**Camera crane jib with remote head**

**Who and why**
- For rental houses and small crews who shoot concerts, sport and studio shows.
- They need floating camera moves from near the floor to above head height, run by one person behind the crane.

**Targets**
- Camera with lens: up to 10 kg.
- Lens height, camera level: from 200 mm or lower to 1.8 m or higher.
- Reach from the column to the camera's turning axis: at least 1.3 m, boom level.
- Camera pans without end and tilts at least 120° up and down, both at 60°/s or faster. The horizon stays level at every height.
- Holding the camera at any height takes no more than 20 N at the operator's hands.
- Rigged mass with camera and ballast: 110 kg at most.
- Packed for a van: nothing longer than 1.5 m. Two people rig it within an hour with hand tools.
- Rolls on studio and hall floors, and stands firm where they are uneven by 15 mm.

**Must fit**
- Camera foot: 3/8-16 tripod thread. Lens gears: module 0.8.
- Two 75 ohm video lines to the camera.
- Ballast: gym discs for a one-inch bar, which crews already carry.
- Supply: 15 V DC, 110 W at most. A 98 Wh V-mount battery must run it for 45 minutes at full load.

**Environment**
- Indoors and dry weather outdoors, with daily rigging and stripping.

**Business**
- 60 a year.
- Cost to build: 8,000 euros at most, without camera.
- A longer version will follow and must share the boom's parts.
- Maker: a small general machine shop. One-off tooling is limited to 10,000 euros, and one fitter assembles each crane.

The designer's answer:

## What the brief asks of the structure

I allow 12 kg for nose and head. With a 10 kg camera the front carries 22 kg, or 216 N. Three cases size the crane:

- **Working:** 216 N at the nose, balanced by the tail.
- **Rigging mistake:** the camera is lifted off while its ballast stays on. With the nose pivot 1190 mm from the lift axis, that leaves 10 × 9.81 × 1.19 = 117 N·m.
- **Collision:** the camera meets an obstacle while its motor drives.

## Low lens, level horizon

| Choice | Taken | Alternative, and why it loses |
|---|---|---|
| Boom moves | by hand | Two more powered axes work against the 8,000 euro aim |
| Head | hung under the nose | On top, the lens stays above the nose pivot, which gets no lower than 744 mm |
| Levelling | parallel rod | On a rigid nose the pan axis leans with the boom, and panning rolls the horizon |
| Boom | three sections | One piece is 2321 mm long; a joint at the pivot would carry the full 257 N·m |

The lift axis is 1775 mm above the floor. The tilt axis hangs 593 mm below the nose pivot, so the lens height is 1182 + 1190 × sin(lift). From 60° down to 45° up, that gives 151 to 2023 mm. The pan axis is 310 mm ahead of the nose pivot, for a reach of 1500 mm.

## A boom that packs

The longest section is 1250 mm. The front seam carries only 216 × 0.245 = 53 N·m, the rear one about 257 × 735/1040 = 182 N·m.

The section is a 90 × 135 mm aluminium extrusion with 3 mm walls and an 8 mm ridge. A 60 mm square tube would keep only 5 mm of wall above and below the 50 mm lift hub. My section has a second moment of about 3.1 × 10⁶ mm⁴, so the nose sags 0.6 mm under 216 N. With about 1300 mm² of metal, the boom weighs some 8 kg; steel of the same walls would weigh 24 kg.

The thick ridge takes M5 threads for the blocks of the joints' draw screws and for the stay fittings of the long version. An inner extrusion bridges each seam. At the rear one the draw screw, 151 mm above the underside, pulls 182/0.151 = 1.2 kN; a plain M8 bears about 8 kN.

## Balance at every height

Nose, lift, control-box and tail pivots lie on one line through the boom. Nose, box and ballast hang from it without turning, so balance hardly changes with lift. Trim discs of 0.5 kg leave at most 0.25 kg of error, about 2.5 N at the handles.

The discs hang outside the far strap, 14 mm clear of the boom's side, so the boom can swing past them. The fitted discs suit a 7 kg camera. A 10 kg one needs 3 × 1190/1040 = 3.4 kg more: seven trim discs, 84 mm in all, for which the 610 mm bar has 222 mm at its near end.

## Keeping it on its feet

The wheels stand 600 mm from the column, which puts the tipping line at 300 mm. At 84 kg the righting moment is 84 × 9.81 × 0.3 = 247 N·m. The balanced crane leans forward by no more than 216 × 0.31 = 67 N·m. Three screw jacks take the load off the tyres. With the forks turned so that two jacks stand inward, the line moves in to 205 mm and the righting moment falls to 169 N·m, which is still enough for those 67 and for the 117 of the rigging mistake, but not for loading without props.

The swing turns on two preloaded taper roller bearings with a 40 mm bore. The lift turns on two 6004 ball bearings.

A slotted quadrant is clamped at 130 mm radius, and its slot ends are the lift stops. Holding 117 N·m takes 900 N of friction: 2250 N of clamp on two faces at 0.2, or about 4.5 N·m on the 63 mm knob. That is a firm grip, with little to spare.

## The levelling rod

The rod lies 200 mm below the pivots. At 60° down its lever shrinks to 100 mm, and the push grows to 67/0.1 = 670 N. A 22 × 2 mm aluminium tube buckles near π² × 69,000 × 6,350/1190² = 3,050 N. A turnbuckle trims the nose level.

## One drive, used twice

A camera 25 mm out of balance asks 2.5 N·m. Bringing about 0.5 kg·m² to 60°/s in 0.4 s adds 1.3 N·m, so the tilt needs 3.8 N·m. The pan axis is upright, lifts nothing and needs less.

A 20 W motor with a 50:1 gearhead, a 2:1 belt and a 36/128 gear pair turns the axis at 4500/355.6 = 12.7 rpm, or 76°/s. It is rated at 5 N·m. Without the belt that would halve and miss the need.

A friction clutch on the pinion's two faces is set to slip at 10 N·m. The gearhead then sees 10/7.11 = 1.4 N·m, only 12% under its 1.6 limit. Friction can scatter by more, so the clutch must be set lower, to slip below 11.4 N·m even at its stickiest.

The tilt shaft carries 12 kg of camera and cradle 165 mm out from its arm. Over 33 mm between bearing centres, the nearer 6805 takes about 720 N, against a static rating near 2.6 kN.

Pan is endless through a slip ring. Tilt stops at 180° each way, by a loose pin between two grooves.

## Wires and supply

The head cable runs along the ridge under elastic ties and arches over the nose joint. The slip ring passes power, lens signals and two coaxial lines. The adapter gives 120 W. A stop button on the joystick box cuts the pan, tilt, focus and iris motors.

## Pieces and processes

| Family | Material | Process | What it asks of the shape |
|---|---|---|---|
| Boom, spigots | 6061 | extruded, sawn, drilled | one section along the whole length |
| Cheeks, head brackets, braces | 6061 plate | cut flat | flat outlines, few thicknesses |
| Crown, arms, drive cases | 6061 | milled from block | rounded inner corners, few set-ups |
| Bearing housings, lift and tilt hubs | 6061 | turned | round, with shoulders for bearings |
| Spindle, lift axle | C45 | turned | bearing seats in one chucking |
| Wheels, pinions | 7075, brass | hobbed | plain through bores |
| Control box's shell and end panels | 5052 sheet | cut and bent | U shapes |
| Drive covers | PA12 | powder printed | no tooling |
| Large discs | cast iron | sand cast, bored | draft on rim and hub |

At 60 a year, milling from block avoids patterns and moulds for the structure. The tooling money goes to the extrusions and the disc pattern. Road wheels, jack feet, loading props, knobs, gearmotors, joystick, slip ring and connectors are bought.

## Rigging and service

Dolly, tripod and column go up first. The centre section is pinned in the yoke, then come nose, tail, rod, the empty weight hanger, handles and control box. With the jacks down, so that the dolly can't roll, the boom level and lift and swing locked, a telescopic prop is strapped under each end, down to the floor: 1.1 m ahead of the lift axis, beside the levelling rod, and 0.9 m behind it. After that the two ends are loaded in turn: head, one disc, camera, second disc. The extra discs for a 10 kg camera go on before the camera, which keeps the lift lock below 117 N·m. The props come off once the crane balances. Stripping runs in reverse, so they go back first. Four screws hold each drive on its arm, and dowels restore its gear centres. The large gear overlaps the drive, so the tilt wheel or the whole pan arm has to come off first.

## Check

| Target | Verdict |
|---|---|
| 10 kg camera | Met by calculation: rear seam 1.2 of 8 kN, tilt 3.8 of 5 N·m; during loading a prop stands under each end of the boom, and the lift lock is to be tested |
| Lens 200 mm to 1.8 m | Partly missed: the lens travels from 151 to 2023 mm, but at 200 mm the handles stand 2.6 m high, out of the operator's reach |
| Reach 1.3 m | Met: 1.5 m |
| Pan, tilt, 60°/s | Met by calculation where the camera clears the floor: endless, ±180°, 76°/s |
| Level horizon | Met by the parallel rod; play to be tested |
| 20 N at the hands | To be tested; imbalance gives 2.5 N, friction and cable come on top |
| 110 kg | Not shown: I estimate 84 to 96 kg, or up to 102 kg with a 10 kg camera and its discs, which leaves 7%; the pieces' masses must be added up |
| 1.5 m packed | Met: boom 1.25 m, assembled dolly about 1.3 m, props 1.2 m at most |
| One hour to rig | To be tested |
| Rolls on studio floors | Met with 260 mm pneumatic tyres, but the forks have no trail, so each wheel is steered and locked by hand |
| 15 mm uneven floor | Met: a jack lifts its wheel 20 mm with 12 mm of thread left |
| Longer version | Same boom section, joints and stay fittings; its loads are still to be worked out |
| 15 V, 110 W, 45 min | Load met: camera 30, monitor and panel 19, motors at their current limits 54, electronics 2, or 105 W. Time met with a fresh battery: 98/110 h = 53 min; an aged one is to be tested, and replaced below 110 × 0.75 = 83 Wh |
| Camera, lens, video and ballast fittings | Met: 3/8-16 screws, module 0.8, 25 mm bar; for the two coaxial lines, head connector and slip ring must still be specified at 75 ohm |
| 8,000 euros, tooling | Not costed; hand-moved boom, one drive design and bought wheels serve it. Parts, outside work, the fitter's hours and tooling must be added up before release |
| Dry weather, daily rigging | Dry weather suits the anodised aluminium; the joint, head and control-box knobs, the draw screws, the camera plate's lever and the disc collars' screws turn daily in aluminium threads, which still need steel inserts |

Weak spots, of which the handle height, the clearances in low shots and the tipping without props must change before release (the model still has the handles that rise out of reach in low shots, and leaves out the loading props, which are loose kit):

- A lens lower than about 0.8 m puts the handles above 2.1 m, so the operator needs a step for low shots. A fall from it is likely while the crane moves, so the handles and their controls must be within reach from the floor, at every lens height from 200 mm to 1.8 m. Two ways are still to be worked out. A grip hung 533 mm below the tail pivot stays at 2.1 m in the lowest shot, but sinks to 0.7 m in the highest and has to pass the discs. One on the boom, at most 394 mm behind the lift axis, turns the 2.5 N of imbalance into 6.6 N and needs the room of the rear joint and the control box.
- At the lower stop the camera plate's lever clears the floor by about 4 mm, so the camera cannot tilt there, and the slack camera and lens leads lie on the floor. A floor uneven by 15 mm uses that up. A slot that ends 55.7° down keeps the 200 mm lens and leaves 52 mm under the lever; the lens lead still touches the floor there and must be tied higher. With the platform set lower, the operator must stop earlier, so a movable stop is needed too.
- There the camera's back is 623 mm from the column, or its hood 546 mm when panned round, while a tyre can reach 730 mm. The head must stay between the wheels, which takes swing stops that the model lacks.
- The lift has a friction lock and no locking pin, so the loading order matters. During loading, a telescopic prop to the floor is strapped under each end of the boom, because a locking pin alone would let the whole crane tip. With all 18.5 kg of discs off first, 18.5 × 9.81 × 1.04 + 67 = 256 N·m pull it forward; with head and camera off first, up to 257 N·m pull it back; between two wheels even the full 84 kg resist only 247 N·m. A prop then carries up to 257/0.9 = 286 N, so the kit holds two that bear at least 500 N at 1.7 m and close to 1.2 m or less. A crew that leaves them out can still tip the crane, so the dolly needs outriggers, not yet designed: with 68 kg left on it, the tipping line must lie beyond 257/(68 × 9.81) = 0.39 m.
- The rod's spacers touch its ball joints on a narrow ring, so those bolts are only drawn snug.
- The mains lead allows about one turn of swing. The head is not sealed against rain.

design.py (build123d, millimetres) builds the pieces and their assembly, and ends with product, the parts list, where each made piece names the folder of its shop programs. Its other words: bodies: what moves as one, the first standing still; joins: how the copies of a body hold; joints: a tree, each at 0 in the pose drawn; stops: copies that meet at the end of a range; loops: pins that close a linkage; couples: gears, screws, belts and cables; followers: pushed along until they touch; cables: drawn only; order: each copy with the way it comes from, and how far; show: about six seconds of the product at work; yearly: how many are made in a year; spec: the ratings, loads, sizes and flows of such a product; drives: what moves each axis; tools: tool points with their payload. Part 1 of 6:

FILE: design.py
"""Sectional camera crane on a tripod and three-wheel dolly, with an underslung pan and tilt head."""
import math
from functools import cache

from build123d import *


# ---------------------------------------------------------------- main sizes
PIVOT_Z = 1775  # floor to the lift axis
LIFT = 22
LIFT_UP, LIFT_DOWN = 45, 60  # from level, to the ends of the quadrant's slot: downward the head nears the floor; upward it ends some 15 short of where the control box meets a leg
FRONT_ARM, TAIL_ARM = 1190, 1040  # lift axis to the nose and tail pivots
ROD_DROP, ROD_Y = 200, 26  # levelling rod: below both pivots, and beside the boom's middle
PAN_AHEAD, PAN_ABOVE = 310, 54  # top of the pan axis from the nose pivot
TILT_Z = -647  # tilt axis below the top of the pan housing: through the centre of mass of camera and cradle
TILT_TURN = 180  # each way to the stop, which comes before the camera's leads are taut

# ---------------------------------------------------------------- fastenings
PITCH = {3: 0.5, 4: 0.7, 5: 0.8, 6: 1, 8: 1.25, 10: 1.5, 12: 1.75, 16: 2}
CLEAR = {3: 3.4, 4: 4.5, 5: 5.5, 6: 6.6, 8: 9, 10: 11, 12: 13}
CAP_HEAD = {3: 5.5, 4: 7, 5: 8.5, 6: 10, 8: 13, 10: 16}
BUTTON_HEAD = {3: 5.7, 4: 7.6, 5: 9.5, 6: 10.5, 8: 14, 10: 17.5}
COUNTERBORE = {3: 6.5, 4: 8, 5: 10, 6: 11, 8: 15, 10: 18}
KEY = {3: 2.5, 4: 3, 5: 4, 6: 5, 8: 6, 10: 8}
NUT = {6: (10, 5.2, 7), 8: (13, 6.8, 9.2), 10: (16, 8.4, 11.4), 12: (18, 10.8, 14.4)}  # across flats, height, height with insert
WASHER = {6: (6.4, 12, 1.6), 8: (8.4, 16, 1.6), 10: (10.5, 20, 2), 12: (13, 24, 2.5)}
LEAD = 0.5  # lead-in chamfer
RUN = 0.05  # a running or slip fit comes off the shaft by this
PRESS, TUBE_PRESS = 0.04, 0.08  # interference of a pressed shaft, and of a tube in the boom's thin walls
SEAT_FIT, JOURNAL_FIT = 0.01, 0.01  # rolling bearings: housings M7, shafts k5

# ---------------------------------------------------------------- dolly
DOLLY_TURN = 10  # first beam from the boom
BEAM, BEAM_WALL, BEAM_TOP = 50, 3, 344
BEAM_IN, BEAM_OUT, WHEEL_R = 22, 625, 600
BEAM_MID, BEAM_UNDER = BEAM_TOP - BEAM / 2, BEAM_TOP - BEAM
TONGUE, TONGUE_OUT = 43.6, 106  # the hub's arms inside the beams
HUB_BOLTS, HUB_SCREW_R = (52, 92), 72
HUB_PLATE_T, HUB_PLATE_W, HUB_PLATE_R = 8, 56, 84
SHOE_KNOB_R, NUT_PLATE, NUT_PLATE_PITCH = 540, (44, 30, 10), 30
TYRE_D, TYRE_W, RIM_D, WHEEL_HUB, AXLE_D = 260, 85, 146, 75, 16
AXLE_Z = TYRE_D / 2
FORK_W, FORK_IN, FORK_T, FORK_CROWN_H, FORK_FOOT = 50, 100, 10, 26, 24
THRUST_T = 2
FORK_TOP = BEAM_UNDER - THRUST_T
FORK_SCREW_X, STEER_LOCK_DOWN = 13, 11
FORK_HEADINGS = (0, 180, 0)
STEM_D, STEM_HEAD, STEM_RECESS = 20, 28, 4.5
STEM_PLAY = 0.6  # end play of the fork over the stem's head: more than tube, thrust washer and crown scatter together
STEM_Z = FORK_TOP - FORK_CROWN_H + STEM_RECESS - STEM_PLAY
JACK_W, JACK_T, JACK_LOW, JACK_TOP, JACK_OFFSET = 48, 45, 66, 200, 35
JACK_SCREWS_Z, JACK_STUD, JACK_FOOT_H, JACK_THREAD = (166, 192), 70, 28, 62
# down, a jack lifts its wheel by 20 mm with 12 of thread left, and then comes out; up, it clears the floor by 30 mm
JACK_TRAVEL = (JACK_LOW - JACK_FOOT_H - JACK_STUD - 3, JACK_LOW + JACK_THREAD - JACK_FOOT_H - JACK_STUD)

# ---------------------------------------------------------------- tripod
LEG_ANGLE, LEG_LENGTH, LEG_TOP_R, FOOT_Z = 26.5, 900, 70, 368
FOOT_R = LEG_TOP_R + LEG_LENGTH * math.sin(math.radians(LEG_ANGLE))
LEG_TOP_Z = FOOT_Z + LEG_LENGTH * math.cos(math.radians(LEG_ANGLE))
LEG_D, LOWER_LEG_D, LEG_WALL, LOWER_LEG_WALL = 45, 35, 3, 2
PLUG_PLAY = 0.3  # of a plug in a drawn tube
LOWER_LEG_LENGTH = 400  # telescopes into the leg
LEG_GUIDE = (38.5, 80)  # sleeve on its upper end
FOOT_SHOULDER = 42  # the collar stands on it when the leg is right in
EYE_D, EYE_T, EYE_LENGTH, PLUG_NECK, PLUG_END, PLUG_PIN = 28, 19.6, 26, 32, 72, 54
CLEVIS_GAP, CLEVIS_W = 20, 44
COLLAR_D, COLLAR_H, SADDLE_H, SADDLE_TO, SADDLE_PLAY = 58, 26, 16, 8, 0.6
COLLAR_AT = LEG_LENGTH - PLUG_NECK - COLLAR_H  # the leg tube's end, from its top pivot
COLLAR_EAR, COLLAR_SCREW_X, COLLAR_LUG, COLLAR_PIN = 48, 38, 60, (-49, 0)
EAR_W, SLIT, LUG_W, BRACE_GAP = 28, 5, 20, 6.4
LEG_TUBE_LENGTH = COLLAR_AT - PLUG_NECK
SHOE_T, SHOE_BACK, SHOE_END, SHOE_LUG_R = 8, 28, 562, 16
BRACE_W, BRACE_T, BRACE_IN = 16, 6, 36
BRACE_OUT = LEG_TOP_R + (COLLAR_AT - COLLAR_PIN[1]) * math.sin(math.radians(LEG_ANGLE)) + COLLAR_PIN[0] * math.cos(math.radians(LEG_ANGLE))
BRACE_Z = LEG_TOP_Z - (COLLAR_AT - COLLAR_PIN[1]) * math.cos(math.radians(LEG_ANGLE)) + COLLAR_PIN[0] * math.sin(math.radians(LEG_ANGLE))
SPIDER_D, SPIDER_H, SPIDER_LUG, SPIDER_EAR, SPIDER_TURN = 42, 34, 45, 51, 60
SPIDER_SCREW_X, SPIDER_SCREW_Z = 42, 8.5  # the lever lies above the braces
POST_D, POST_LOW, POST_HANDLE_Z, POST_HANDLE = 25, 368, 936, (8, 110)
CROWN_TOP, CROWN_T, CROWN_H, CROWN_D, CROWN_ARM, CROWN_LUG_IN = 1216, 20, 58, 124, 90, 50
PILOT_D, PILOT_H = 30, 4
CROWN_DOWEL_R, CROWN_DOWEL_TURN, CROWN_DOWEL_OUT = 40, 120, 6  # keeps the riser from turning
POST_TOP = CROWN_TOP - CROWN_T + PILOT_H

# ---------------------------------------------------------------- riser, swing bearing and yoke
RISER_D, RISER_T, RISER_POST_D, RISER_POST_R, RISER_SEAT, RISER_TURN = 120, 28, 20, 47, 3, 60
SWING_Z, SWING_D, SWING_LOW_H, DRUM_D, SWING_H = 1348, 124, 32, 100, 66
RISER_POST_LENGTH = SWING_Z - CROWN_TOP - RISER_T + RISER_SEAT
TAPER = (40, 68, 19, 14.5)  # bearing 32008: bore, outside, width, width of the cup
TAPER_LOW, PRELOAD_SHIM = 2, 0.5
SPINDLE_COLLAR, SPINDLE_TOP, THRUST_CAP = (50, 2), 86, (50, 6)
RING_D, RING_LOW, RING_WEB, RING_TOP, LOCK_Z = 136, 33, 68, 76, 54
BOSS_D, BOSS_LENGTH, BOSS_STUD, BOSS_SEAT_R = 24, 21, 14, 66.5
LOCK_PAD = (10, 6)  # brass
YOKE_Z = SWING_Z + RING_TOP
CHEEK_IN, CHEEK_T, CHEEK_W, CHEEK_NECK, CHEEK_STEP = 60, 12, 74, 50, 158
YOKE_BASE_W, YOKE_FLOOR, YOKE_BASE_H, YOKE_LEDGE, YOKE_RIB, CHEEK_CLAMP_T = 120, 16, 32, 6, 18, 12
YOKE_SCREWS, CHEEK_SCREW_X, CHEEK_SCREW_Z = (50, 28), 26, 19
LEVEL, LEVEL_Z, LEVEL_PITCH = (66, 22, 10), 1474, 54
LIFT_AXLE_D, LIFT_AXLE_CLIP, LIFT_AXLE_END = 20, 77.3, 88
LIFT_BEARING = (20, 42, 12)  # 6004
LIFT_HUB_D, LIFT_HUB_HALF, LIFT_HUB_FLANGE, CIRCLIP_PLAY = 50, 58, (60, 5), 0.35
QUADRANT_IN, QUADRANT_OUT, QUADRANT_R, QUADRANT_SLOT, QUADRANT_T, QUADRANT_GAP = 104, 154, 130, 12, 8, 6
QUADRANT_TOP, QUADRANT_SCREW_X, QUADRANT_SCREW_Z = 16, 128, (2, -26)
LOCK_NECK, LOCK_NECK_LENGTH = 10.5, 6.6  # the longest square neck of DIN 603 M10 ends inside the quadrant
RIVET_NUT = (9, 14, 13, 1.5)  # M6: hole, length behind the head, head, head's height

# ---------------------------------------------------------------- boom
BOOM_W, BOOM_UNDER, BOOM_EAVE, BOOM_RIDGE, RIDGE_W = 90, 65, 30, 70, 20
BOOM_WALL, ROOF_WALL, RIDGE_WALL = 3, 3, 8
FRONT_SEAM, REAR_SEAM, NOSE_END, TAIL_END = -945, 305, -1255, 1066
SPIGOT_PLAY, SPIGOT_WALL, SPIGOT_PAD, SPIGOT_IN, SPIGOT_OUT = 0.5, 3, 8, 110, 160
JOINT_KNOB, BRACKET_PITCH, FRONT_BRACKET, REAR_BRACKET = 25, 40, 80, 120  # from the seams
BRACKET, BRACKET_CHANNEL, BRACKET_FLOOR = (66, 28, 12), 14, 5
LATCH, LATCH_AXIS, LATCH_SCREWS = (70, 20, 24), 16, (36, 58)
STAY_LUG, STAY_LUG_X, STAY_LUG_PITCH, STAY_ANCHOR_X, STAY_BUTTON_X = (100, 44, 32, 16), -12, 26, 815, -319
CROSS_TUBE_D, BUSH, STRAP_BUSH_LENGTH = 36, (25, 28, 16.5, 35, 1.5), 11.5  # ISO 3547
BUSH_PLAY = 0.08  # of the bore, before pressing closes it by half of this
CROSS_SPACER_D, BOX_PIVOT_X = 20, 565
NOSE_BUNGEE_X, BUNGEES_X, SIDE_BUNGEE_X, BUNGEE_D = -1072, (-845, -208), 180, 6
NOSE_BUNGEE_TURNS = ((-3.5, -9), (3.5, 14))
CABLE_D, CABLE_ON_ROOF, CABLE_ON_SIDE = 16, (-25, 66), (-54, 0)

# ---------------------------------------------------------------- nose and levelling rod
NOSE_IN, NOSE_T, NOSE_W, NOSE_TOP, NOSE_STEP, NOSE_TIP_W = 47, 10, 52, 58, 152, 36
NOSE_KNOBS_Z = (40, -32)
HEAD_BRACKET_T, HEAD_BRACKET_DEEP, HEAD_BRACKET_LOW, HEAD_BRACKET_HEEL, HEAD_BRACKET_TIP = 8, 56, 52, 104, 34
HEAD_WINDOW, HEAD_SLOT = (-61, 6, 56, 66), (-222, 24, 54, 14)  # middle x and z, length, height
ROD_END = (10, 14, 10.5, 28, 19, 48)  # bore, ball width, eye width, eye, ball, centre to the end of the stud
SPACER_D = 16
ROD_D, ROD_WALL, ROD_FROM, ROD_TO = 22, 2, 140, 1085
TURNBUCKLE_AF, TURNBUCKLE_FROM, TURNBUCKLE_LENGTH = 17, 32, 72
GRIP_GROOVE, GRIP_GROOVES_Z = (15, 3), range(11, TURNBUCKLE_LENGTH - 10, 10)  # diameter and width; their middles
ROD_PLUG_IN, ROD_PLUG_PIN, FRONT_PLUG_OUT, REAR_PLUG_OUT = 50, 41, 4, 73

# ---------------------------------------------------------------- head, z from the top of the pan housing
PAN_D, PAN_BORE, PAN_CAP_T, PAN_FLOOR, PAN_LOW, PAN_FLAT = 104, 80, 4, -100, -134, 45
PAN_RELIEF = 3  # the lower rim's chamfer, which clears the pan pinion's teeth
PAN_SCREW_X, PAN_SCREW_Z, PAN_CAP_SCREW_R, PAN_VIDEO_X = 18, -22, 46, 31
HEAD_BEARING, HEAD_SHOULDER, BEARING_SPAN = (25, 37, 7), 34, 40  # 6805
MODULE, WHEEL_TEETH, PINION_TEETH, GEAR_T, BACKLASH = 0.8, 128, 36, 8, 0.06
WHEEL_BORE, WHEEL_SCREW_R = 48, 30
GEAR_CENTRES = MODULE * (WHEEL_TEETH + PINION_TEETH) / 2
NECK_D, NECK_LENGTH, NECK_SCREW_R, NECK_PILOT, SHAFT_BORE, SHAFT_SHOULDER = 44, 43.5, 16, (20, 3), 13, 28.5
SLEEVE_LENGTH, SHAFT_THREAD, SHAFT_KEY = 18, 10, (6, 14, 3, 48)  # key: width, length, depth, middle
KEY_SEAT, KEYWAY_W = 5.97, 6.07  # DIN 6885: 6 P9 in the shaft, 6 D10 in the hub, which the shaft nut clamps against play
JOURNAL = BEARING_SPAN + SLEEVE_LENGTH
PAN_SHOULDER = PAN_FLOOR - BEARING_SPAN
ARM_TOP = PAN_SHOULDER - NECK_LENGTH
ARM_H, ARM_END_D, ARM_ROOF, ARM_W, ARM_T, ARM_Y, ARM_TAPER_Y = 42, 100, 8, 60, 40, 165, 110
ARM_JOINT_X, ARM_JOINT_Z, ARM_WIRE_Z, ARM_END_WALL, ARM_NOTCH_W = 21, (-194, -215), -208, 18, 22
DOWEL = (5, 12)  # locates the drives and the drop arm
DOWEL_SEAT, DOWEL_SLOT = DOWEL[1] / 2 + 1, (6.5, DOWEL[0] + RUN)  # of each pair, one enters a reamed hole and one a slot, both this deep
CHANNEL_W, CHANNEL_DEEP, CHANNEL_TOP, CHANNEL_LOW, COVER_T, COVER_SCREW_X = 40, 35, -234, -560, 2, 25
PAN_COVER_SCREWS = ((0, -45), (-39, 32), (39, 32), (-COVER_SCREW_X, 140), (COVER_SCREW_X, 140))
DROP_COVER_SCREWS_Z, DROP_COVER = (-238, -382, -554), (-228, -568)
SOCKET_Y, POWER_SOCKET_Z, LENS_SOCKET_Z, VIDEO_SOCKETS_Z, AXIS_SWITCHES_Z = 184, -256, -428, (-430, -460), (-335, -366, -398)
SPARE_SOCKET_Z = -286  # closed by a blanking plug
LOOM_Z, LOOM_PITCH, LOOM_FLANGE = -290, 63.5, (12.5, 69.3)  # D-sub connector of shell size 4 between the arms
LOOM_POST_H, LOOM_FACE, LOOM_BACK = 12, 19, 26
SLIP_POST_R, SLIP_POST_H, SLIP_PLATE_T, SLIP_SCREW_R, SLIP_RING_H = 30, 30, 3, 17.5, 40
TILT_HUB_D, TILT_HUB_FLANGE, TILT_HUB_BORE, TILT_HUB_GAP, KEYWAY_TO = 60, (70, 14), 42, 0.5, 15.7
# the tilt's stop is a loose pin between a short groove in the drop arm and a long one in the hub, so that a whole turn is left
STOP_PIN, STOP_R, STOP_GROOVE, STOP_IDLE = (6, 14), 24, (6.4, 7), 20

# drive unit, from its pinion axis on the arm's face
CASE_FROM, CASE_TO, CASE_H, CASE_FLOOR, LID_T, LID_REGISTER = -28, 70, 30, 6, 8, 2
CASE_ROOM = (22.5, 18)
CASE_SCREWS, LID_SCREWS, CASE_DOWELS = ((26, -25), (26, 25), (63, -25), (63, 25)), ((-20, -22), (-20, 22)), ((44, -25), (44, 25))
BELT_PITCH, BELT_TEETH, BELT_W, BIG_PULLEY, SMALL_PULLEY, BELT_CENTRES = 3, 60, 9, 40, 20, 43.96
PINION_RELIEF = (15, 1)  # in the arm, under the bearing's inner ring
PULLEY_LENGTH, PULLEY_HUB, PULLEY_LOW = 20.2, 7.5, 7  # teeth toward the motor, so that the belt runs 12 mm from its flange
PINION_BEARING, PINION_SHAFT_D, PINION_COLLAR, PINION_FLAT, PINION_SHAFT_TOP = (8, 19, 6), 8, 11, 3, 66  # 698
CLUTCH_D, CLUTCH_T, LINING_T, PINION_Z, DISC_SPRING_H = 22, 2, 1, 41.5, 1.1
MOTOR_D, MOTOR_LENGTH, MOTOR_BOSS, MOTOR_SCREW_R, MOTOR_RPM, MOTOR_RATIO = 32, 76, 16, 13, 4500, 50
MOTOR_SEAT, MOTOR_SCREW_HOLE = 17, 3.9  # oversize: the motor shifts to tension the belt
MOTOR_RECESS, MOTOR_SCREW_SUNK, MOTOR_TAG = (MOTOR_D + 1, 5), 2, 4
DRIVE_TOP, PULLEY_TOP = CASE_H + LID_T, PULLEY_LOW + PULLEY_LENGTH
MOTOR_Z = DRIVE_TOP - MOTOR_RECESS[1]
GUARD_D, GUARD_WALL, GUARD_TOP, GUARD_GAP, GUARD_SCREWS = 40, 3, 70, 1.5, ((12, -25), (12, 25))
CAN_WALL, CAN_TOP, CAN_DUCT, CAN_OUTLET, CAN_SCREWS_Y = 2, 120, (26, 16), 90, (-25, 25)  # on the pan drive it passes 7.5 mm under the head brackets
LEAD_GROMMET = (6.5, 4.5, 9, CAN_WALL)  # hole, bore, flange, wall
MOTOR_SOCKET_X = 84

# camera cradle
CARRIAGE, RAIL_D, RAIL_X, RAIL_LENGTH, RAIL_SEAT = (112, 24, 50), 15, 36, 204, 4
CARRIAGE_Y = ARM_Y - NECK_LENGTH - CARRIAGE[1] / 2
PLATFORM_TOP, PLATFORM_T, PLATFORM_W, PLATFORM_Y, PLATFORM_SLOT = -754, 16, 130, (-46, 124), (70, 8.5)
ACCESSORY_SCREWS = ((-54, -38), (-30, -38))  # under the platform, for a prompter's or rain cover's bracket
SLIDE_FROM, SLIDE_TO, SLIDE_W, SLIDE_T, SLIDE_GROOVE, CAMERA_SCREWS_X = -66, 98, 60, 17, 3, (-40, 60)
ADAPTER_Z = PLATFORM_TOP - SLIDE_GROOVE + SLIDE_T
CAMERA_X, CAMERA_Z = -6, -605  # the camera's own origin, slid to balance
CAMERA_SCREW = (9.525, 1.5875, 12.7, 4.5)  # 3/8-16 UNC, the tripod thread of ISO 1222: diameter, pitch, length, and how far it stands out
CAMERA_SLOTS, CAMERA_SLOT_W, CAMERA_HEAD_W = ((-52, -20), (20, 84)), 10, 16
LENS_Z, LENS_RINGS_X, LENS_TEETH, LENS_ROD = -647, (-237, -191), 105, (15, 156, -44, 44)  # rod: diameter, length, y, z
LENS_LUG_X = -126
SPLITTER, SPLITTER_THREAD = (16, 36), (10, 8)  # the lens lead's end: it screws into the zoom drive's socket, and has a tail for each servo
SERVO_RISE = MODULE * (LENS_TEETH + PINION_TEETH) / 2

# ---------------------------------------------------------------- tail
BAR_D, BAR_LENGTH = 25, 610  # takes one-inch gym discs
STRAP_W, STRAP_T, STRAP_DROP = 44, 12, 305
WEIGHT_D, WEIGHT_T, WEIGHT_WEB, WEIGHT_RIM, WEIGHT_HUB = 210, 36, 15, 22, 60  # 6 kg
TRIM_DISC, TRIM_DISCS = (26, 90, 12), 6  # 0.5 kg each, behind the large discs
WEIGHT_COLLAR = (46, 24)
HANDLE_Y, GRIP_ANGLE = 215, 32
ZOOM_BODY, ZOOM_W, ZOOM_LID_SCREWS, FOCUS_Z = (-24, 44, -60, 22), 40, ((-17, 14), (37, 16), (-19, -55), (39, -55)), -34
GRIP_D, GRIP_LENGTH, GRIP_STUD, GRIP_BORE, ROCKER, ROCKER_X, ROCKER_SCREW = 28, 134, 13, 9, (44, 14), 46, 8
STICK_BOX, STICK_W, STICK_X, STICK_KNOB_X = (-150, 24, -22, 46), 70, -55, -112
STICK_LID_SCREWS, STICK_SCREW_PITCH, STICK_STOP = ((-144, -29), (-144, 29), (16, -29), (16, 29)), 32, (-104, 8)

# ---------------------------------------------------------------- control box, from the middle of its top edge
BOX_L, BOX_W, BOX_H, SHEET, BEND_R, BOX_TILT = 290, 220, 118, 2, 2, 5.5
PANEL_FLANGE, PANEL_SCREW_IN, PANEL_SCREW_Y, PANEL_SET_BACK = 22, 15, 80, 1
BOX_Y = -180  # it hangs beside the boom, which swings past it
SHELF_T, SHELF_WING_X, SHELF_WING_Y = 5, 40, -166
HANGER_DROP, HANGER_X, HANGER_W, HANGER_T = 170, -14, 48, 12  # the pivot lies over the centre of mass, so the monitor stays upright
HANGER_BLOCK, HANGER_SCREW_X, HANGER_SCREWS_Y = (64, 20), 13, (53, 96)  # the block's length and height
BOX_AXLE_HEAD, BOX_SPACER = (36, 4), (34, 16)  # the hanger and its screws pass outside the stay bracket
HANGER_Y = -NOSE_IN - BOX_SPACER[1] - HANGER_T - BOX_Y  # the hanger's outer face
HEAD_PLUG_AT, POWER_PLUG_AT, HANDLE_PLUGS_AT = (-50, -66), (0, -82), ((45, -82), (82, -82))
BOX_VIDEO_AT, SHELF_PLUGS_AT = ((-88, -36), (-12, -36)), ((45, -40), (82, -40))
CONTROLS_Z, CONTROL_KNOBS_Y, POWER_SWITCH_Y = -48, (-30, 6, 42, 78), -76
BOARD, BOARD_T, BOARD_HOLES, BOARD_POST = (90, 64), 1.6, (80, 54), 10
POWER_BOARD_AT, DRIVE_BOARDS_AT = (-50, 50), ((60, -50), (60, 50))
POWER_HEADERS = {"adapter": (-28, 24), "battery": (-14, 24), "switch": (10, 24), "stop": (28, 24), "camera": (-28, -24), "monitor": (-14, -24), "head": (12, -24), "lens": (26, -24)}
DRIVE_HEADERS = {"supply": (-38, 8), "motors": (-10, 24), "command": (-16, -26), "knobs": (12, -26)}
MONITOR, MONITOR_AT = (48, 200, 190), (90, -62)
REMOTE, REMOTE_AT = (56, 70, 240), (54, 74)
BATTERY, BATTERY_PLATE, BATTERY_AT = (96, 140, 42), (96, 140, 14), (-46, -35)
UNIT_SCREW, UNIT_SCREW_X = (6.35, 1.27), 14  # 1/4-20 UNC, the small tripod thread of ISO 1222
BATTERY_LEAD_AT, SHELF_GROMMET = (-112, 10), (10, 7, 14, SHELF_T)
MONITOR_FREE_SOCKETS = ((-60, 18), (-20, 18), (20, 18), (60, 18), (-20, 40), (20, 40), (60, 40), (20, 62), (-20, 82))
MONITOR_SOCKETS, REMOTE_SOCKET_Z = ((-60, 74), (-60, 46), (20, 108), (60, 82)), 144
MAINS_ADAPTER, MAINS_ADAPTER_AT, MAINS_ADAPTER_TURN, MAINS_PLUG_AT = (116, 52, 30), (128, 30), -56, (1250, -930)

LOW, HIGH = (Align.CENTER, Align.CENTER, Align.MIN), (Align.CENTER, Align.CENTER, Align.MAX)
WAYS = {"+z": Rot(0, 0, 0), "-z": Rot(180, 0, 0), "+x": Rot(0, 90, 0), "-x": Rot(0, -90, 0), "+y": Rot(-90, 0, 0), "-y": Rot(90, 0, 0)}
SIDES = ((-1, "-y"), (1, "+y"))
ENDS = ((-1, "-x"), (1, "+x"))


# ================================================================ features
def on(way, x=0, y=0, z=0):
    """A place on a face that looks the given way."""
    return Pos(x, y, z) * WAYS[way]


def around(count, place, start=0):
    return [Rot(0, 0, start + 360 / count * k) * place for k in range(count)]


def block(x, y, z, mode=Mode.ADD):
    """A box from and to along each axis."""
    with Locations((sum(x) / 2, sum(y) / 2, sum(z) / 2)):
        Box(abs(x[1] - x[0]), abs(y[1] - y[0]), abs(z[1] - z[0]), mode=mode)


def rounds(*steps, mode=Mode.ADD):
    """Turned steps (diameter, from z, to z)."""
    for d, low, high in steps:
        with Locations((0, 0, low)):
            Cylinder(d / 2, high - low, align=LOW, mode=mode)


def bores(*steps):
    rounds(*steps, mode=Mode.SUBTRACT)


def lead_in(part, size, *rims):
    """Chamfers the circular edges (diameter, z)."""
    circles = part.edges().filter_by(GeomType.CIRCLE)
    chamfer([e for e in circles for d, z in rims if abs(e.radius - d / 2) < 1e-3 and (e.arc_center - Vector(0, 0, z)).length < 1e-3], size)


def drill(d, depth, *places):
    with Locations(*places):
        Cylinder(d / 2, depth, align=HIGH, mode=Mode.SUBTRACT)


def core_drill(m):
    return round(m - PITCH[m] + 0.01, 1)


def tap(m, depth, *places):
    """A blind thread, with its core hole three pitches deeper."""
    core, deep = core_drill(m), depth + 3 * PITCH[m]
    drill(m, depth, *places)
    drill(core, deep, *places)
    with Locations(*[place * Pos(0, 0, -deep) for place in places]):
        Cone(0, core / 2, core / 2 / math.tan(math.radians(59)), align=HIGH, mode=Mode.SUBTRACT)


def ream(d, depth, *places):
    """A blind dowel hole, with its pilot hole a little deeper."""
    pilot, deep = d - 0.2, depth + 0.6
    drill(d, depth, *places)
    drill(pilot, deep, *places)
    with Locations(*[place * Pos(0, 0, -deep) for place in places]):
        Cone(0, pilot / 2, pilot / 2 / math.tan(math.radians(70)), align=HIGH, mode=Mode.SUBTRACT)


def counterbore(m, sunk, depth, *places):
    with Locations(*places):
        CounterBoreHole(CLEAR[m] / 2, COUNTERBORE[m] / 2, sunk, depth)


def countersink(m, depth, *places):
    drill(CLEAR[m], depth, *places)
    with Locations(*places):
        Cone(0, 1.12 * m, 1.12 * m, align=HIGH, mode=Mode.SUBTRACT)


def seat_of(bearing):
    """Diameter and depth of a bearing's seat."""
    return round(bearing[1] - SEAT_FIT, 2), bearing[2]


def corners(sketch, test):
    return [v for v in sketch.vertices() if test(v)]


def polar(r, angle):
    return r * math.cos(angle), r * math.sin(angle)


def teeth(count):
    """The face of a 20 degree involute spur gear, with a tooth on +x."""
    pitch = MODULE * count / 2
    base, tip, root = pitch * math.cos(math.radians(20)), pitch + MODULE, pitch - 1.25 * MODULE
    involute = lambda r: math.sqrt(max(r / base, 1) ** 2 - 1) - math.acos(min(base / r, 1))
    half = lambda r: (math.pi * MODULE / 2 - BACKLASH) / (2 * pitch) + involute(pitch) - involute(r)
    step = 2 * math.pi / count
    edges = []
    for k in range(count):
        rising = [polar(r, k * step - half(r)) for r in (root, pitch, tip)]
        falling = [polar(r, k * step + half(r)) for r in (tip, pitch, root)]
        edges += [Edge.make_three_point_arc(*rising), Edge.make_line(rising[2], falling[0]), Edge.make_three_point_arc(*falling),
                  Edge.make_line(falling[2], polar(root, (k + 1) * step - half(root)))]
    return Face(Wire(edges))


@cache
def ring(bore, outside, length, broken=0):
    """A washer, spacer or length of tube, standing on z = 0."""
    with BuildPart() as piece:
        rounds((outside, 0, length))
        bores((bore, 0, length))
        if broken:
            chamfer(piece.edges().filter_by(GeomType.CIRCLE), broken)
    return piece.part


# ================================================================ dolly
HUB_BOLT_PLACES = [on("-y", x, -BEAM / 2) for x in HUB_BOLTS]
NUT_PLATE_SCREWS_X = (-NUT_PLATE_PITCH / 2, NUT_PLATE_PITCH / 2)


def beam_section():
    with BuildSketch(mode=Mode.PRIVATE) as section:
        Rectangle(BEAM, BEAM)
        Rectangle(BEAM - 2 * BEAM_WALL, BEAM - 2 * BEAM_WALL, mode=Mode.SUBTRACT)
    return section.sketch


@cache
def make_dolly_beam():
    with BuildPart() as beam:
        extrude(Plane.YZ.offset(BEAM_IN) * beam_section(), amount=BEAM_OUT - BEAM_IN, dir=(1, 0, 0))
        drill(8.2, BEAM, *HUB_BOLT_PLACES)
        drill(CLEAR[6], BEAM_WALL, on("-z", HUB_SCREW_R, 0, -BEAM / 2))
        drill(STEM_D, BEAM_WALL, on("-z", WHEEL_R, 0, -BEAM / 2))
        drill(12.2, BEAM_WALL, on("+z", WHEEL_R, 0, BEAM / 2))
        drill(CLEAR[8], BEAM_WALL, on("+z", SHOE_KNOB_R, 0, BEAM / 2))
        drill(6.2, BEAM_WALL, on("+z", FOOT_R, 0, BEAM / 2))  # for the shoe's dowel
        countersink(3, BEAM_WALL, *[on("+z", SHOE_KNOB_R + x, 0, BEAM / 2) for x in NUT_PLATE_SCREWS_X])
    return beam.part


def star(width, reach, inner, outer):
    """Three arms at even angles, with rounded corners."""
    with BuildSketch(mode=Mode.PRIVATE) as arms:
        with PolarLocations(reach / 2, 3):
            Rectangle(reach, width)
        fillet(corners(arms, lambda v: math.hypot(v.X, v.Y) < width), inner)
        fillet(corners(arms, lambda v: math.hypot(v.X, v.Y) > reach), outer)
    return arms.sketch


@cache
def make_dolly_hub():
    with BuildPart() as hub:
        extrude(star(TONGUE, TONGUE_OUT, 10, 4), amount=TONGUE / 2, both=True)
        drill(CLEAR[8], TONGUE, on("+z", z=TONGUE / 2))
        drill(8.2, BEAM, *[place for bolt in HUB_BOLT_PLACES for place in around(3, bolt)])
        tap(6, 16, *around(3, on("-z", HUB_SCREW_R, 0, -TONGUE / 2)))
    return hub.part


@cache
def make_hub_plate():
    with BuildPart() as plate:
        extrude(star(HUB_PLATE_W, HUB_PLATE_R, 30, 8), amount=HUB_PLATE_T)
        drill(CLEAR[8], HUB_PLATE_T, on("+z", z=HUB_PLATE_T))
        drill(CLEAR[6], HUB_PLATE_T, *around(3, on("+z", HUB_SCREW_R, 0, HUB_PLATE_T)))
    return plate.part


@cache
def make_nut_plate():  # takes the shoe's knob inside the beam
    length, width, thick = NUT_PLATE
    with BuildPart() as plate:
        with BuildSketch():
            RectangleRounded(length, width, 4)
        extrude(amount=thick)
        drill(8, thick, on("+z", z=thick))
        drill(3, thick, *[on("+z", x, 0, thick) for x in NUT_PLATE_SCREWS_X])
    return plate.part


@cache
def make_fork_stem():
    shoulder = BEAM_TOP - BEAM_WALL - STEM_Z
    with BuildPart() as stem:
        rounds((STEM_HEAD, -3.5, 0), (STEM_D - RUN, 0, shoulder), (12, shoulder, shoulder + 17))
        lead_in(stem, LEAD, (STEM_HEAD, -3.5), (STEM_D - RUN, shoulder))
        lead_in(stem, 1.2, (12, shoulder + 17))
    return stem.part


FORK_SCREW_PLACES = [on(way, x, side * FORK_IN / 2, -FORK_CROWN_H / 2) for side, way in SIDES for x in (-FORK_SCREW_X, FORK_SCREW_X)]


@cache
def make_fork_crown():
    with BuildPart() as crown:
        Box(FORK_W, FORK_IN, FORK_CROWN_H, align=HIGH)
        bores((STEM_D, -FORK_CROWN_H, 0), (STEM_HEAD + 2, -FORK_CROWN_H, STEM_RECESS - FORK_CROWN_H))
        lead_in(crown, LEAD, (STEM_D, 0))
        tap(8, 18, *FORK_SCREW_PLACES)
        drill(6, FORK_W / 2, on("+x", FORK_W / 2, 0, -STEER_LOCK_DOWN))  # steering lock
    return crown.part


@cache
def make_fork_leg():
    top = FORK_TOP - AXLE_Z
    with BuildPart() as leg:
        with BuildSketch() as outline:
            with Locations((0, (top - FORK_FOOT) / 2)):
                Rectangle(FORK_W, top + FORK_FOOT)
            fillet(outline.vertices().group_by(Axis.Y)[0], 10)
            fillet(outline.vertices().group_by(Axis.Y)[-1], 2)
        extrude(amount=FORK_T / 2, both=True)
        drill(AXLE_D, FORK_T, on("+z", z=FORK_T / 2))
        drill(CLEAR[8], FORK_T, *[on("+z", x, top - FORK_CROWN_H / 2, FORK_T / 2) for x in (-FORK_SCREW_X, FORK_SCREW_X)])
        drill(6, FORK_T, *[on("+z", 0, z - AXLE_Z, FORK_T / 2) for z in JACK_SCREWS_Z])
    return leg.part


@cache
def make_wheel_spacer():
    return ring(AXLE_D + 0.5, 22, (FORK_IN - WHEEL_HUB) / 2, 0.3)


@cache
def make_jack_block():
    """Lies with its inner face on z = 0 and the axle at the origin; it is the axle's nut as well."""
    with BuildPart() as jack:
        with BuildSketch():
            with Locations((0, (JACK_LOW + JACK_TOP) / 2 - AXLE_Z)):
                RectangleRounded(JACK_W, JACK_TOP - JACK_LOW, 3)
        extrude(amount=JACK_T)
        counterbore(6, 4.5, JACK_T, *[on("+z", 0, z - AXLE_Z, JACK_T) for z in JACK_SCREWS_Z])
        tap(12, 21, on("-z"))
        tap(12, JACK_THREAD, on("-y", 0, JACK_LOW - AXLE_Z, JACK_OFFSET))
    return jack.part


# ================================================================ tripod
@cache
def make_leg_shoe():
    """The leg's pivot lies above the origin."""
    rise, end = FOOT_Z - BEAM_TOP, SHOE_END - FOOT_R
    with BuildPart() as shoe:
        with BuildSketch(Plane.XZ) as side:
            with BuildLine():
                Polyline((-SHOE_LUG_R, rise + 4), (-SHOE_BACK + 6, 0), (end, 0), (end, SHOE_T), (SHOE_BACK, SHOE_T), (SHOE_LUG_R, rise + 4))
                ThreePointArc((SHOE_LUG_R, rise + 4), (0, rise + SHOE_LUG_R), (-SHOE_LUG_R, rise + 4))
            make_face()
            fillet(corners(side, lambda v: v.X == SHOE_BACK), 10)
        extrude(amount=CLEVIS_W / 2, both=True)
        block((-SHOE_BACK, end), (-CLEVIS_GAP / 2, CLEVIS_GAP / 2), (SHOE_T, 2 * rise), Mode.SUBTRACT)
        drill(8.2, CLEVIS_W, on("-y", 0, -CLEVIS_W / 2, rise))
        drill(CLEAR[8], SHOE_T, on("+z", SHOE_KNOB_R - FOOT_R, 0, SHOE_T))
        drill(6, SHOE_T, on("-z"))  # dowel
    return shoe.part


def leg_plug(tube, wall, shoulder):
    """A ball-ended eye about the origin, with a spigot down into a tube of that diameter."""
    spigot = tube - 2 * wall - PLUG_PLAY
    with BuildPart() as plug:
        with BuildSketch(Plane.XZ):
            with BuildLine():
                Polyline((0, EYE_D / 2), (0, -EYE_LENGTH), (EYE_D / 2, -EYE_LENGTH), (EYE_D / 2, 0))
                RadiusArc((EYE_D / 2, 0), (0, EYE_D / 2), -EYE_D / 2)
            make_face()
        revolve(axis=Axis.Z)
        for side in (-1, 1):
            block((-EYE_D, EYE_D), (side * EYE_T / 2, side * EYE_D), (-EYE_LENGTH, EYE_D), Mode.SUBTRACT)
        rounds((shoulder, -PLUG_NECK, -EYE_LENGTH), (spigot, -PLUG_END, -PLUG_NECK))
        lead_in(plug, 1, (shoulder, -EYE_LENGTH), (spigot, -PLUG_END))
        drill(8.2, EYE_T, on("-y", 0, -EYE_T / 2))
        drill(6, tube, on("-y", 0, -tube / 2, -PLUG_PIN))
    return plug.part


@cache
def make_leg_head():
    return leg_plug(LEG_D, LEG_WALL, LEG_D)


@cache
def make_leg_foot():
    return leg_plug(LOWER_LEG_D, LOWER_LEG_WALL, FOOT_SHOULDER)


def pinned_tube(d, wall, length, pin, pins_z):
    with BuildPart() as tube:
        rounds((d, -length, 0))
        bores((d - 2 * wall, -length, 0))
        drill(pin, d, *[on("-y", 0, -d / 2, z) for z in pins_z])
    return tube.part


@cache
def make_leg_tube():
    return pinned_tube(LEG_D, LEG_WALL, LEG_TUBE_LENGTH, 6, [PLUG_NECK - PLUG_PIN, SADDLE_H / 2 - LEG_TUBE_LENGTH])


@cache
def make_lower_leg():
    return pinned_tube(LOWER_LEG_D, LOWER_LEG_WALL, LOWER_LEG_LENGTH, 6, [PLUG_NECK - PLUG_PIN, PLUG_PIN - PLUG_NECK - LOWER_LEG_LENGTH])


@cache
def make_leg_guide():  # steadies the lower leg in the leg tube, and meets the collar before it comes out
    d, length = LEG_GUIDE
    with BuildPart() as guide:
        add(ring(LOWER_LEG_D + PLUG_PLAY, d, length, 0.3))
        drill(6, d, on("-y", 0, -d / 2, PLUG_PIN - PLUG_NECK))
    return guide.part


def clamp_holes(x):
    """Across a slit: clearance in one ear, M8 in the other."""
    drill(CLEAR[8], EAR_W / 2, x * on("-y", 0, -EAR_W / 2))
    drill(8, EAR_W / 2, x * on("+y", 0, EAR_W / 2))


def collar_outline():
    with BuildSketch(mode=Mode.PRIVATE) as outline:
        Circle(COLLAR_D / 2)
        Rectangle(COLLAR_EAR, EAR_W, align=(Align.MIN, Align.CENTER))
        Rectangle(COLLAR_LUG, LUG_W, align=(Align.MAX, Align.CENTER))
        fillet(corners(outline, lambda v: abs(v.X) < COLLAR_D / 2 and abs(v.Y) > 1), 8)
        fillet(corners(outline, lambda v: abs(v.X) >= COLLAR_EAR), 2)
    return outline.sketch


COLLAR_GAP_END, SPIDER_GAP_END = COLLAR_D / 2 + 2, SPIDER_D / 2 + 1


@cache
def make_leg_collar():
    """Below z = 0 it is slit, and grips the lower leg alone; above, the leg tube stands in a saddle and is pinned to it."""
    with BuildPart() as collar:
        with BuildSketch(Plane.XY.offset(-COLLAR_H)):
            add(collar_outline())
            with Locations((-COLLAR_LUG, 0)):
                SlotOverall(2 * (COLLAR_LUG - COLLAR_GAP_END), BRACE_GAP, mode=Mode.SUBTRACT)
            Rectangle(COLLAR_EAR, SLIT, align=(Align.MIN, Align.CENTER), mode=Mode.SUBTRACT)
        extrude(amount=COLLAR_H + SADDLE_H)
        bores((LEG_D + SADDLE_PLAY, 0, SADDLE_H), (LOWER_LEG_D, -COLLAR_H, 0))
        block((SADDLE_TO, COLLAR_EAR), (-COLLAR_D, COLLAR_D), (0, SADDLE_H), Mode.SUBTRACT)
        drill(6, COLLAR_D, on("-y", 0, -COLLAR_D / 2, SADDLE_H / 2))
        clamp_holes(Pos(COLLAR_SCREW_X, 0, -COLLAR_H / 2))
        drill(6.2, LUG_W, on("-y", COLLAR_PIN[0], -LUG_W / 2, COLLAR_PIN[1]))
    return collar.part


@cache
def make_brace():
    with BuildPart() as brace:
        with BuildSketch():
            SlotCenterPoint(((BRACE_IN + BRACE_OUT) / 2, 0), (BRACE_OUT, 0), BRACE_W)
        extrude(amount=BRACE_T / 2, both=True)
        drill(6.2, BRACE_T, *[on("+z", x, 0, BRACE_T / 2) for x in (BRACE_IN, BRACE_OUT)])
    return brace.part


def spider_outline():
    with BuildSketch(mode=Mode.PRIVATE) as outline:
        Circle(SPIDER_D / 2)
        with PolarLocations(SPIDER_LUG / 2, 3):
            Rectangle(SPIDER_LUG, LUG_W)
        with PolarLocations(SPIDER_EAR / 2, 1, SPIDER_TURN):
            Rectangle(SPIDER_EAR, EAR_W)
        fillet(corners(outline, lambda v: math.hypot(v.X, v.Y) < SPIDER_LUG - 5), 5.5)
    return outline.sketch


# the screws' heads lie away from the hub's ears
BRACE_SCREW_PLACES = [Rot(0, 0, 120 * k) * on(way, BRACE_IN, side * LUG_W / 2, -SPIDER_SCREW_Z) for k, (side, way) in enumerate((*SIDES, SIDES[0]))]


@cache
def make_brace_hub():
    """Slides on the centre post as the tripod folds, and is clamped by a lever."""
    with BuildPart() as hub:
        with BuildSketch():
            add(spider_outline())
            with PolarLocations(SPIDER_LUG, 3):
                SlotOverall(2 * (SPIDER_LUG - SPIDER_GAP_END), BRACE_GAP, mode=Mode.SUBTRACT)
            with PolarLocations(SPIDER_EAR / 2, 1, SPIDER_TURN):
                Rectangle(SPIDER_EAR + 2, SLIT, mode=Mode.SUBTRACT)
            Circle(POST_D / 2, mode=Mode.SUBTRACT)
        extrude(amount=SPIDER_H / 2, both=True)
        clamp_holes(Rot(0, 0, SPIDER_TURN) * Pos(SPIDER_SCREW_X, 0, SPIDER_SCREW_Z))
        drill(6, LUG_W, *BRACE_SCREW_PLACES)
        drill(6.2, LUG_W / 2, *BRACE_SCREW_PLACES)
    return hub.part


@cache
def make_centre_post():
    """Ties the riser down on the crown, and the tripod down on the dolly."""
    length = POST_TOP - POST_LOW
    with BuildPart() as post:
        rounds((POST_D, 0, length))
        tap(12, 28, on("+z", z=length))
        tap(8, 28, on("-z"))
        drill(POST_HANDLE[0], POST_D, on("+x", POST_D / 2, 0, POST_HANDLE_Z - POST_LOW))
    return post.part


@cache
def make_crown():
    with BuildPart() as crown:
        with BuildSketch() as top:
            Circle(CROWN_D / 2)
            with PolarLocations(CROWN_ARM / 2, 3):
                Rectangle(CROWN_ARM, CLEVIS_W)
            fillet(corners(top, lambda v: math.hypot(v.X, v.Y) < CROWN_ARM), 10)
        extrude(amount=-CROWN_T)
        with BuildSketch():
            with PolarLocations((CROWN_LUG_IN + CROWN_ARM) / 2, 3):
                Rectangle(CROWN_ARM - CROWN_LUG_IN, CLEVIS_W)
                Rectangle(CROWN_ARM - CROWN_LUG_IN, CLEVIS_GAP, mode=Mode.SUBTRACT)
        extrude(amount=-CROWN_H)
        bores((PILOT_D, -PILOT_H, 0), (CLEAR[12], -CROWN_T, 0), (POST_D + 0.5, -CROWN_T, PILOT_H - CROWN_T))
        lead_in(crown, LEAD, (PILOT_D, 0))
        drill(6, CROWN_T, Rot(0, 0, CROWN_DOWEL_TURN) * on("+z", CROWN_DOWEL_R))
        drill(8.2, CLEVIS_W, *around(3, on("-y", LEG_TOP_R, -CLEVIS_W / 2, LEG_TOP_Z - CROWN_TOP)))
    return crown.part


# ================================================================ riser, swing bearing and yoke
@cache
def make_riser_base():
    with BuildPart() as base:
        rounds((RISER_D, 0, RISER_T), (PILOT_D - 0.1, 0.5 - PILOT_H, 0))
        bores((12, -PILOT_H, RISER_T))
        lead_in(base, 1, (RISER_D, 0), (RISER_D, RISER_T))
        lead_in(base, LEAD, (PILOT_D - 0.1, 0.5 - PILOT_H))
        counterbore(8, 9, RISER_T, *around(3, on("-z", RISER_POST_R)))
        drill(RISER_POST_D, RISER_SEAT, *around(3, on("+z", RISER_POST_R, 0, RISER_T)))
        drill(6.2, CROWN_DOWEL_OUT + 2, Rot(0, 0, CROWN_DOWEL_TURN - RISER_TURN) * on("-z", CROWN_DOWEL_R))
    return base.part


@cache
def make_riser_post():
    """Its stud rises from z = 0."""
    d = RISER_POST_D - 0.1
    with BuildPart() as post:
        rounds((d, -RISER_POST_LENGTH, 0), (7.7, 0, 3), (10, 3, 18))
        lead_in(post, LEAD, (d, -RISER_POST_LENGTH), (d, 0))
        lead_in(post, 1, (10, 18))
        tap(8, 18, on("-z", z=-RISER_POST_LENGTH))
    return post.part


@cache
def make_swing_housing():
    """Holds the two taper bearings back to back; its upper half is the lock's drum."""
    seat, wide = seat_of(TAPER)
    with BuildPart() as housing:
        rounds((SWING_D, 0, SWING_LOW_H), (DRUM_D, SWING_LOW_H, SWING_H))
        bores((seat, 0, TAPER_LOW + wide), (TAPER[1] - 6, 0, SWING_H), (seat, SWING_H - wide, SWING_H))
        lead_in(housing, 1, (SWING_D, 0), (SWING_D, SWING_LOW_H), (DRUM_D, SWING_H), (seat, 0), (seat, SWING_H))
        tap(10, 21, *around(3, on("-z", RISER_POST_R)))
    return housing.part


@cache
def make_spindle():
    d, end, collar = TAPER[0] + JOURNAL_FIT, TAPER_LOW + PRELOAD_SHIM, SWING_H + SPINDLE_COLLAR[1]
    with BuildPart() as spindle:
        rounds((d, end, SWING_H), (SPINDLE_COLLAR[0], SWING_H, collar), (PILOT_D - RUN, collar, SPINDLE_TOP - 0.5))
        lead_in(spindle, 1, (d, end), (PILOT_D - RUN, SPINDLE_TOP - 0.5))
        tap(8, 22, on("-z", z=end))
        tap(10, 22, on("+z", z=SPINDLE_TOP - 0.5))
    return spindle.part


@cache
def make_thrust_cap():  # seats on the shim, which is peeled until the bearings have no play
    return ring(CLEAR[8], *THRUST_CAP, LEAD)


YOKE_SCREW_POINTS = [(i * YOKE_SCREWS[0], j * YOKE_SCREWS[1]) for i in (-1, 1) for j in (-1, 1)]
BOSS_PLACES = around(4, on("+x", BOSS_SEAT_R, 0, LOCK_Z))


@cache
def make_lock_ring():
    with BuildPart() as lock:
        rounds((RING_D, RING_LOW, RING_TOP))
        bores((DRUM_D + 1, RING_LOW, RING_WEB), (PILOT_D, RING_WEB, RING_TOP))
        lead_in(lock, 1, (RING_D, RING_LOW), (RING_D, RING_TOP), (DRUM_D + 1, RING_LOW))
        lead_in(lock, LEAD, (PILOT_D, RING_WEB))
        drill(16, 20, *BOSS_PLACES)
        drill(BOSS_D + 1, 3, *[place * Pos(0, 0, 3) for place in BOSS_PLACES])  # spot faces
        tap(6, 16, *[on("+z", x, y, RING_TOP) for x, y in YOKE_SCREW_POINTS])
    return lock.part


@cache
def make_lock_boss():
    """The tommy screw of the swing lock goes in whichever boss suits the operator; each keeps a pad captive in its inner end."""
    with BuildPart() as boss:
        rounds((BOSS_D, 0, BOSS_LENGTH), (13.6, -3, 0), (16, -BOSS_STUD, -3))  # M16 x 1.5
        bores((10, 0, BOSS_LENGTH), (8.5, -BOSS_STUD, 0), (LOCK_PAD[0] + 0.5, -BOSS_STUD, LOCK_PAD[1] - BOSS_STUD))
        lead_in(boss, 1, (BOSS_D, BOSS_LENGTH), (16, -BOSS_STUD))
    return boss.part


@cache
def make_lock_pad():
    with BuildPart() as pad:
        rounds((LOCK_PAD[0], 0, LOCK_PAD[1]))
        chamfer(pad.edges().filter_by(GeomType.CIRCLE), LEAD)
    return pad.part


CHEEK_OUT = CHEEK_IN + CHEEK_T
CHEEK_SCREW_PLACES = [on(way, x, side * CHEEK_IN, CHEEK_SCREW_Z) for side, way in SIDES for x in (-CHEEK_SCREW_X, CHEEK_SCREW_X)]

@cache
def make_yoke_base():
    """Each cheek stands on a ledge, which is narrower than it, so that the clamp presses it on the rib."""
    ends, rib = (-YOKE_BASE_W, YOKE_BASE_W), CHEEK_IN - YOKE_RIB
    with BuildPart() as base:
        with BuildSketch():
            RectangleRounded(YOKE_BASE_W, 2 * CHEEK_OUT - 1, 2)
        extrude(amount=YOKE_BASE_H)
        block(ends, (-rib, rib), (YOKE_FLOOR, YOKE_BASE_H), Mode.SUBTRACT)  # the levelling rod dips in here
        for side in (-1, 1):
            block(ends, (side * CHEEK_IN, side * CHEEK_OUT), (YOKE_LEDGE, YOKE_BASE_H), Mode.SUBTRACT)
        bores((PILOT_D, 0, SPINDLE_TOP - RING_TOP), (CLEAR[10], 0, YOKE_FLOOR))
        lead_in(base, LEAD, (PILOT_D, 0))
        drill(CLEAR[6], YOKE_FLOOR, *[on("+z", x, y, YOKE_FLOOR) for x, y in YOKE_SCREW_POINTS])
        drill(8, YOKE_RIB, *CHEEK_SCREW_PLACES)
    return base.part


@cache
def make_cheek_clamp():
    with BuildPart() as clamp:
        with BuildSketch():
            with Locations((0, YOKE_BASE_H / 2)):
                RectangleRounded(YOKE_BASE_W, YOKE_BASE_H - 0.6, 2)
        extrude(amount=CHEEK_CLAMP_T / 2, both=True)
        drill(CLEAR[8], CHEEK_CLAMP_T, *[on("+z", x, CHEEK_SCREW_Z, CHEEK_CLAMP_T / 2) for x in (-CHEEK_SCREW_X, CHEEK_SCREW_X)])
    return clamp.part


@cache
def make_yoke_cheek():
    """The lift axis is at the origin."""
    foot = YOKE_Z + YOKE_LEDGE - PIVOT_Z
    top = lambda x, y: on("+z", x, y, CHEEK_T / 2)
    with BuildPart() as cheek:
        with BuildSketch() as outline:
            half = [(CHEEK_NECK / 2, 0), (CHEEK_NECK / 2, -CHEEK_STEP + 6), (CHEEK_W / 2, -CHEEK_STEP - 6), (CHEEK_W / 2, foot)]
            Polygon(*[(-x, y) for x, y in half], *half[::-1], align=None)
            fillet(corners(outline, lambda v: foot < v.Y < 0), 8)
            Circle(CHEEK_NECK / 2)
        extrude(amount=CHEEK_T / 2, both=True)
        drill(LIFT_AXLE_D, CHEEK_T, top(0, 0))
        drill(6, CHEEK_NECK / 2, on("+y", 0, CHEEK_NECK / 2))  # set screw for the axle
        drill(10.2, CHEEK_T, top(0, -QUADRANT_R), top(0, -ROD_DROP))
        drill(CLEAR[8], CHEEK_T, *[top(x, YOKE_Z + CHEEK_SCREW_Z - PIVOT_Z) for x in (-CHEEK_SCREW_X, CHEEK_SCREW_X)])
        drill(4, CHEEK_T, *[top(x, LEVEL_Z - PIVOT_Z) for x in (-LEVEL_PITCH / 2, LEVEL_PITCH / 2)])
    return cheek.part


@cache
def make_lift_axle():
    d = LIFT_AXLE_D - 0.02
    with BuildPart() as axle:
        rounds((30, CHEEK_OUT, CHEEK_OUT + 6), (d, -LIFT_AXLE_END, CHEEK_OUT))
        lead_in(axle, 1, (30, CHEEK_OUT + 6))
        lead_in(axle, 2, (d, -LIFT_AXLE_END))
        drill(4.5, LIFT_AXLE_D, on("+x", LIFT_AXLE_D / 2, 0, -LIFT_AXLE_CLIP))
    return axle.part
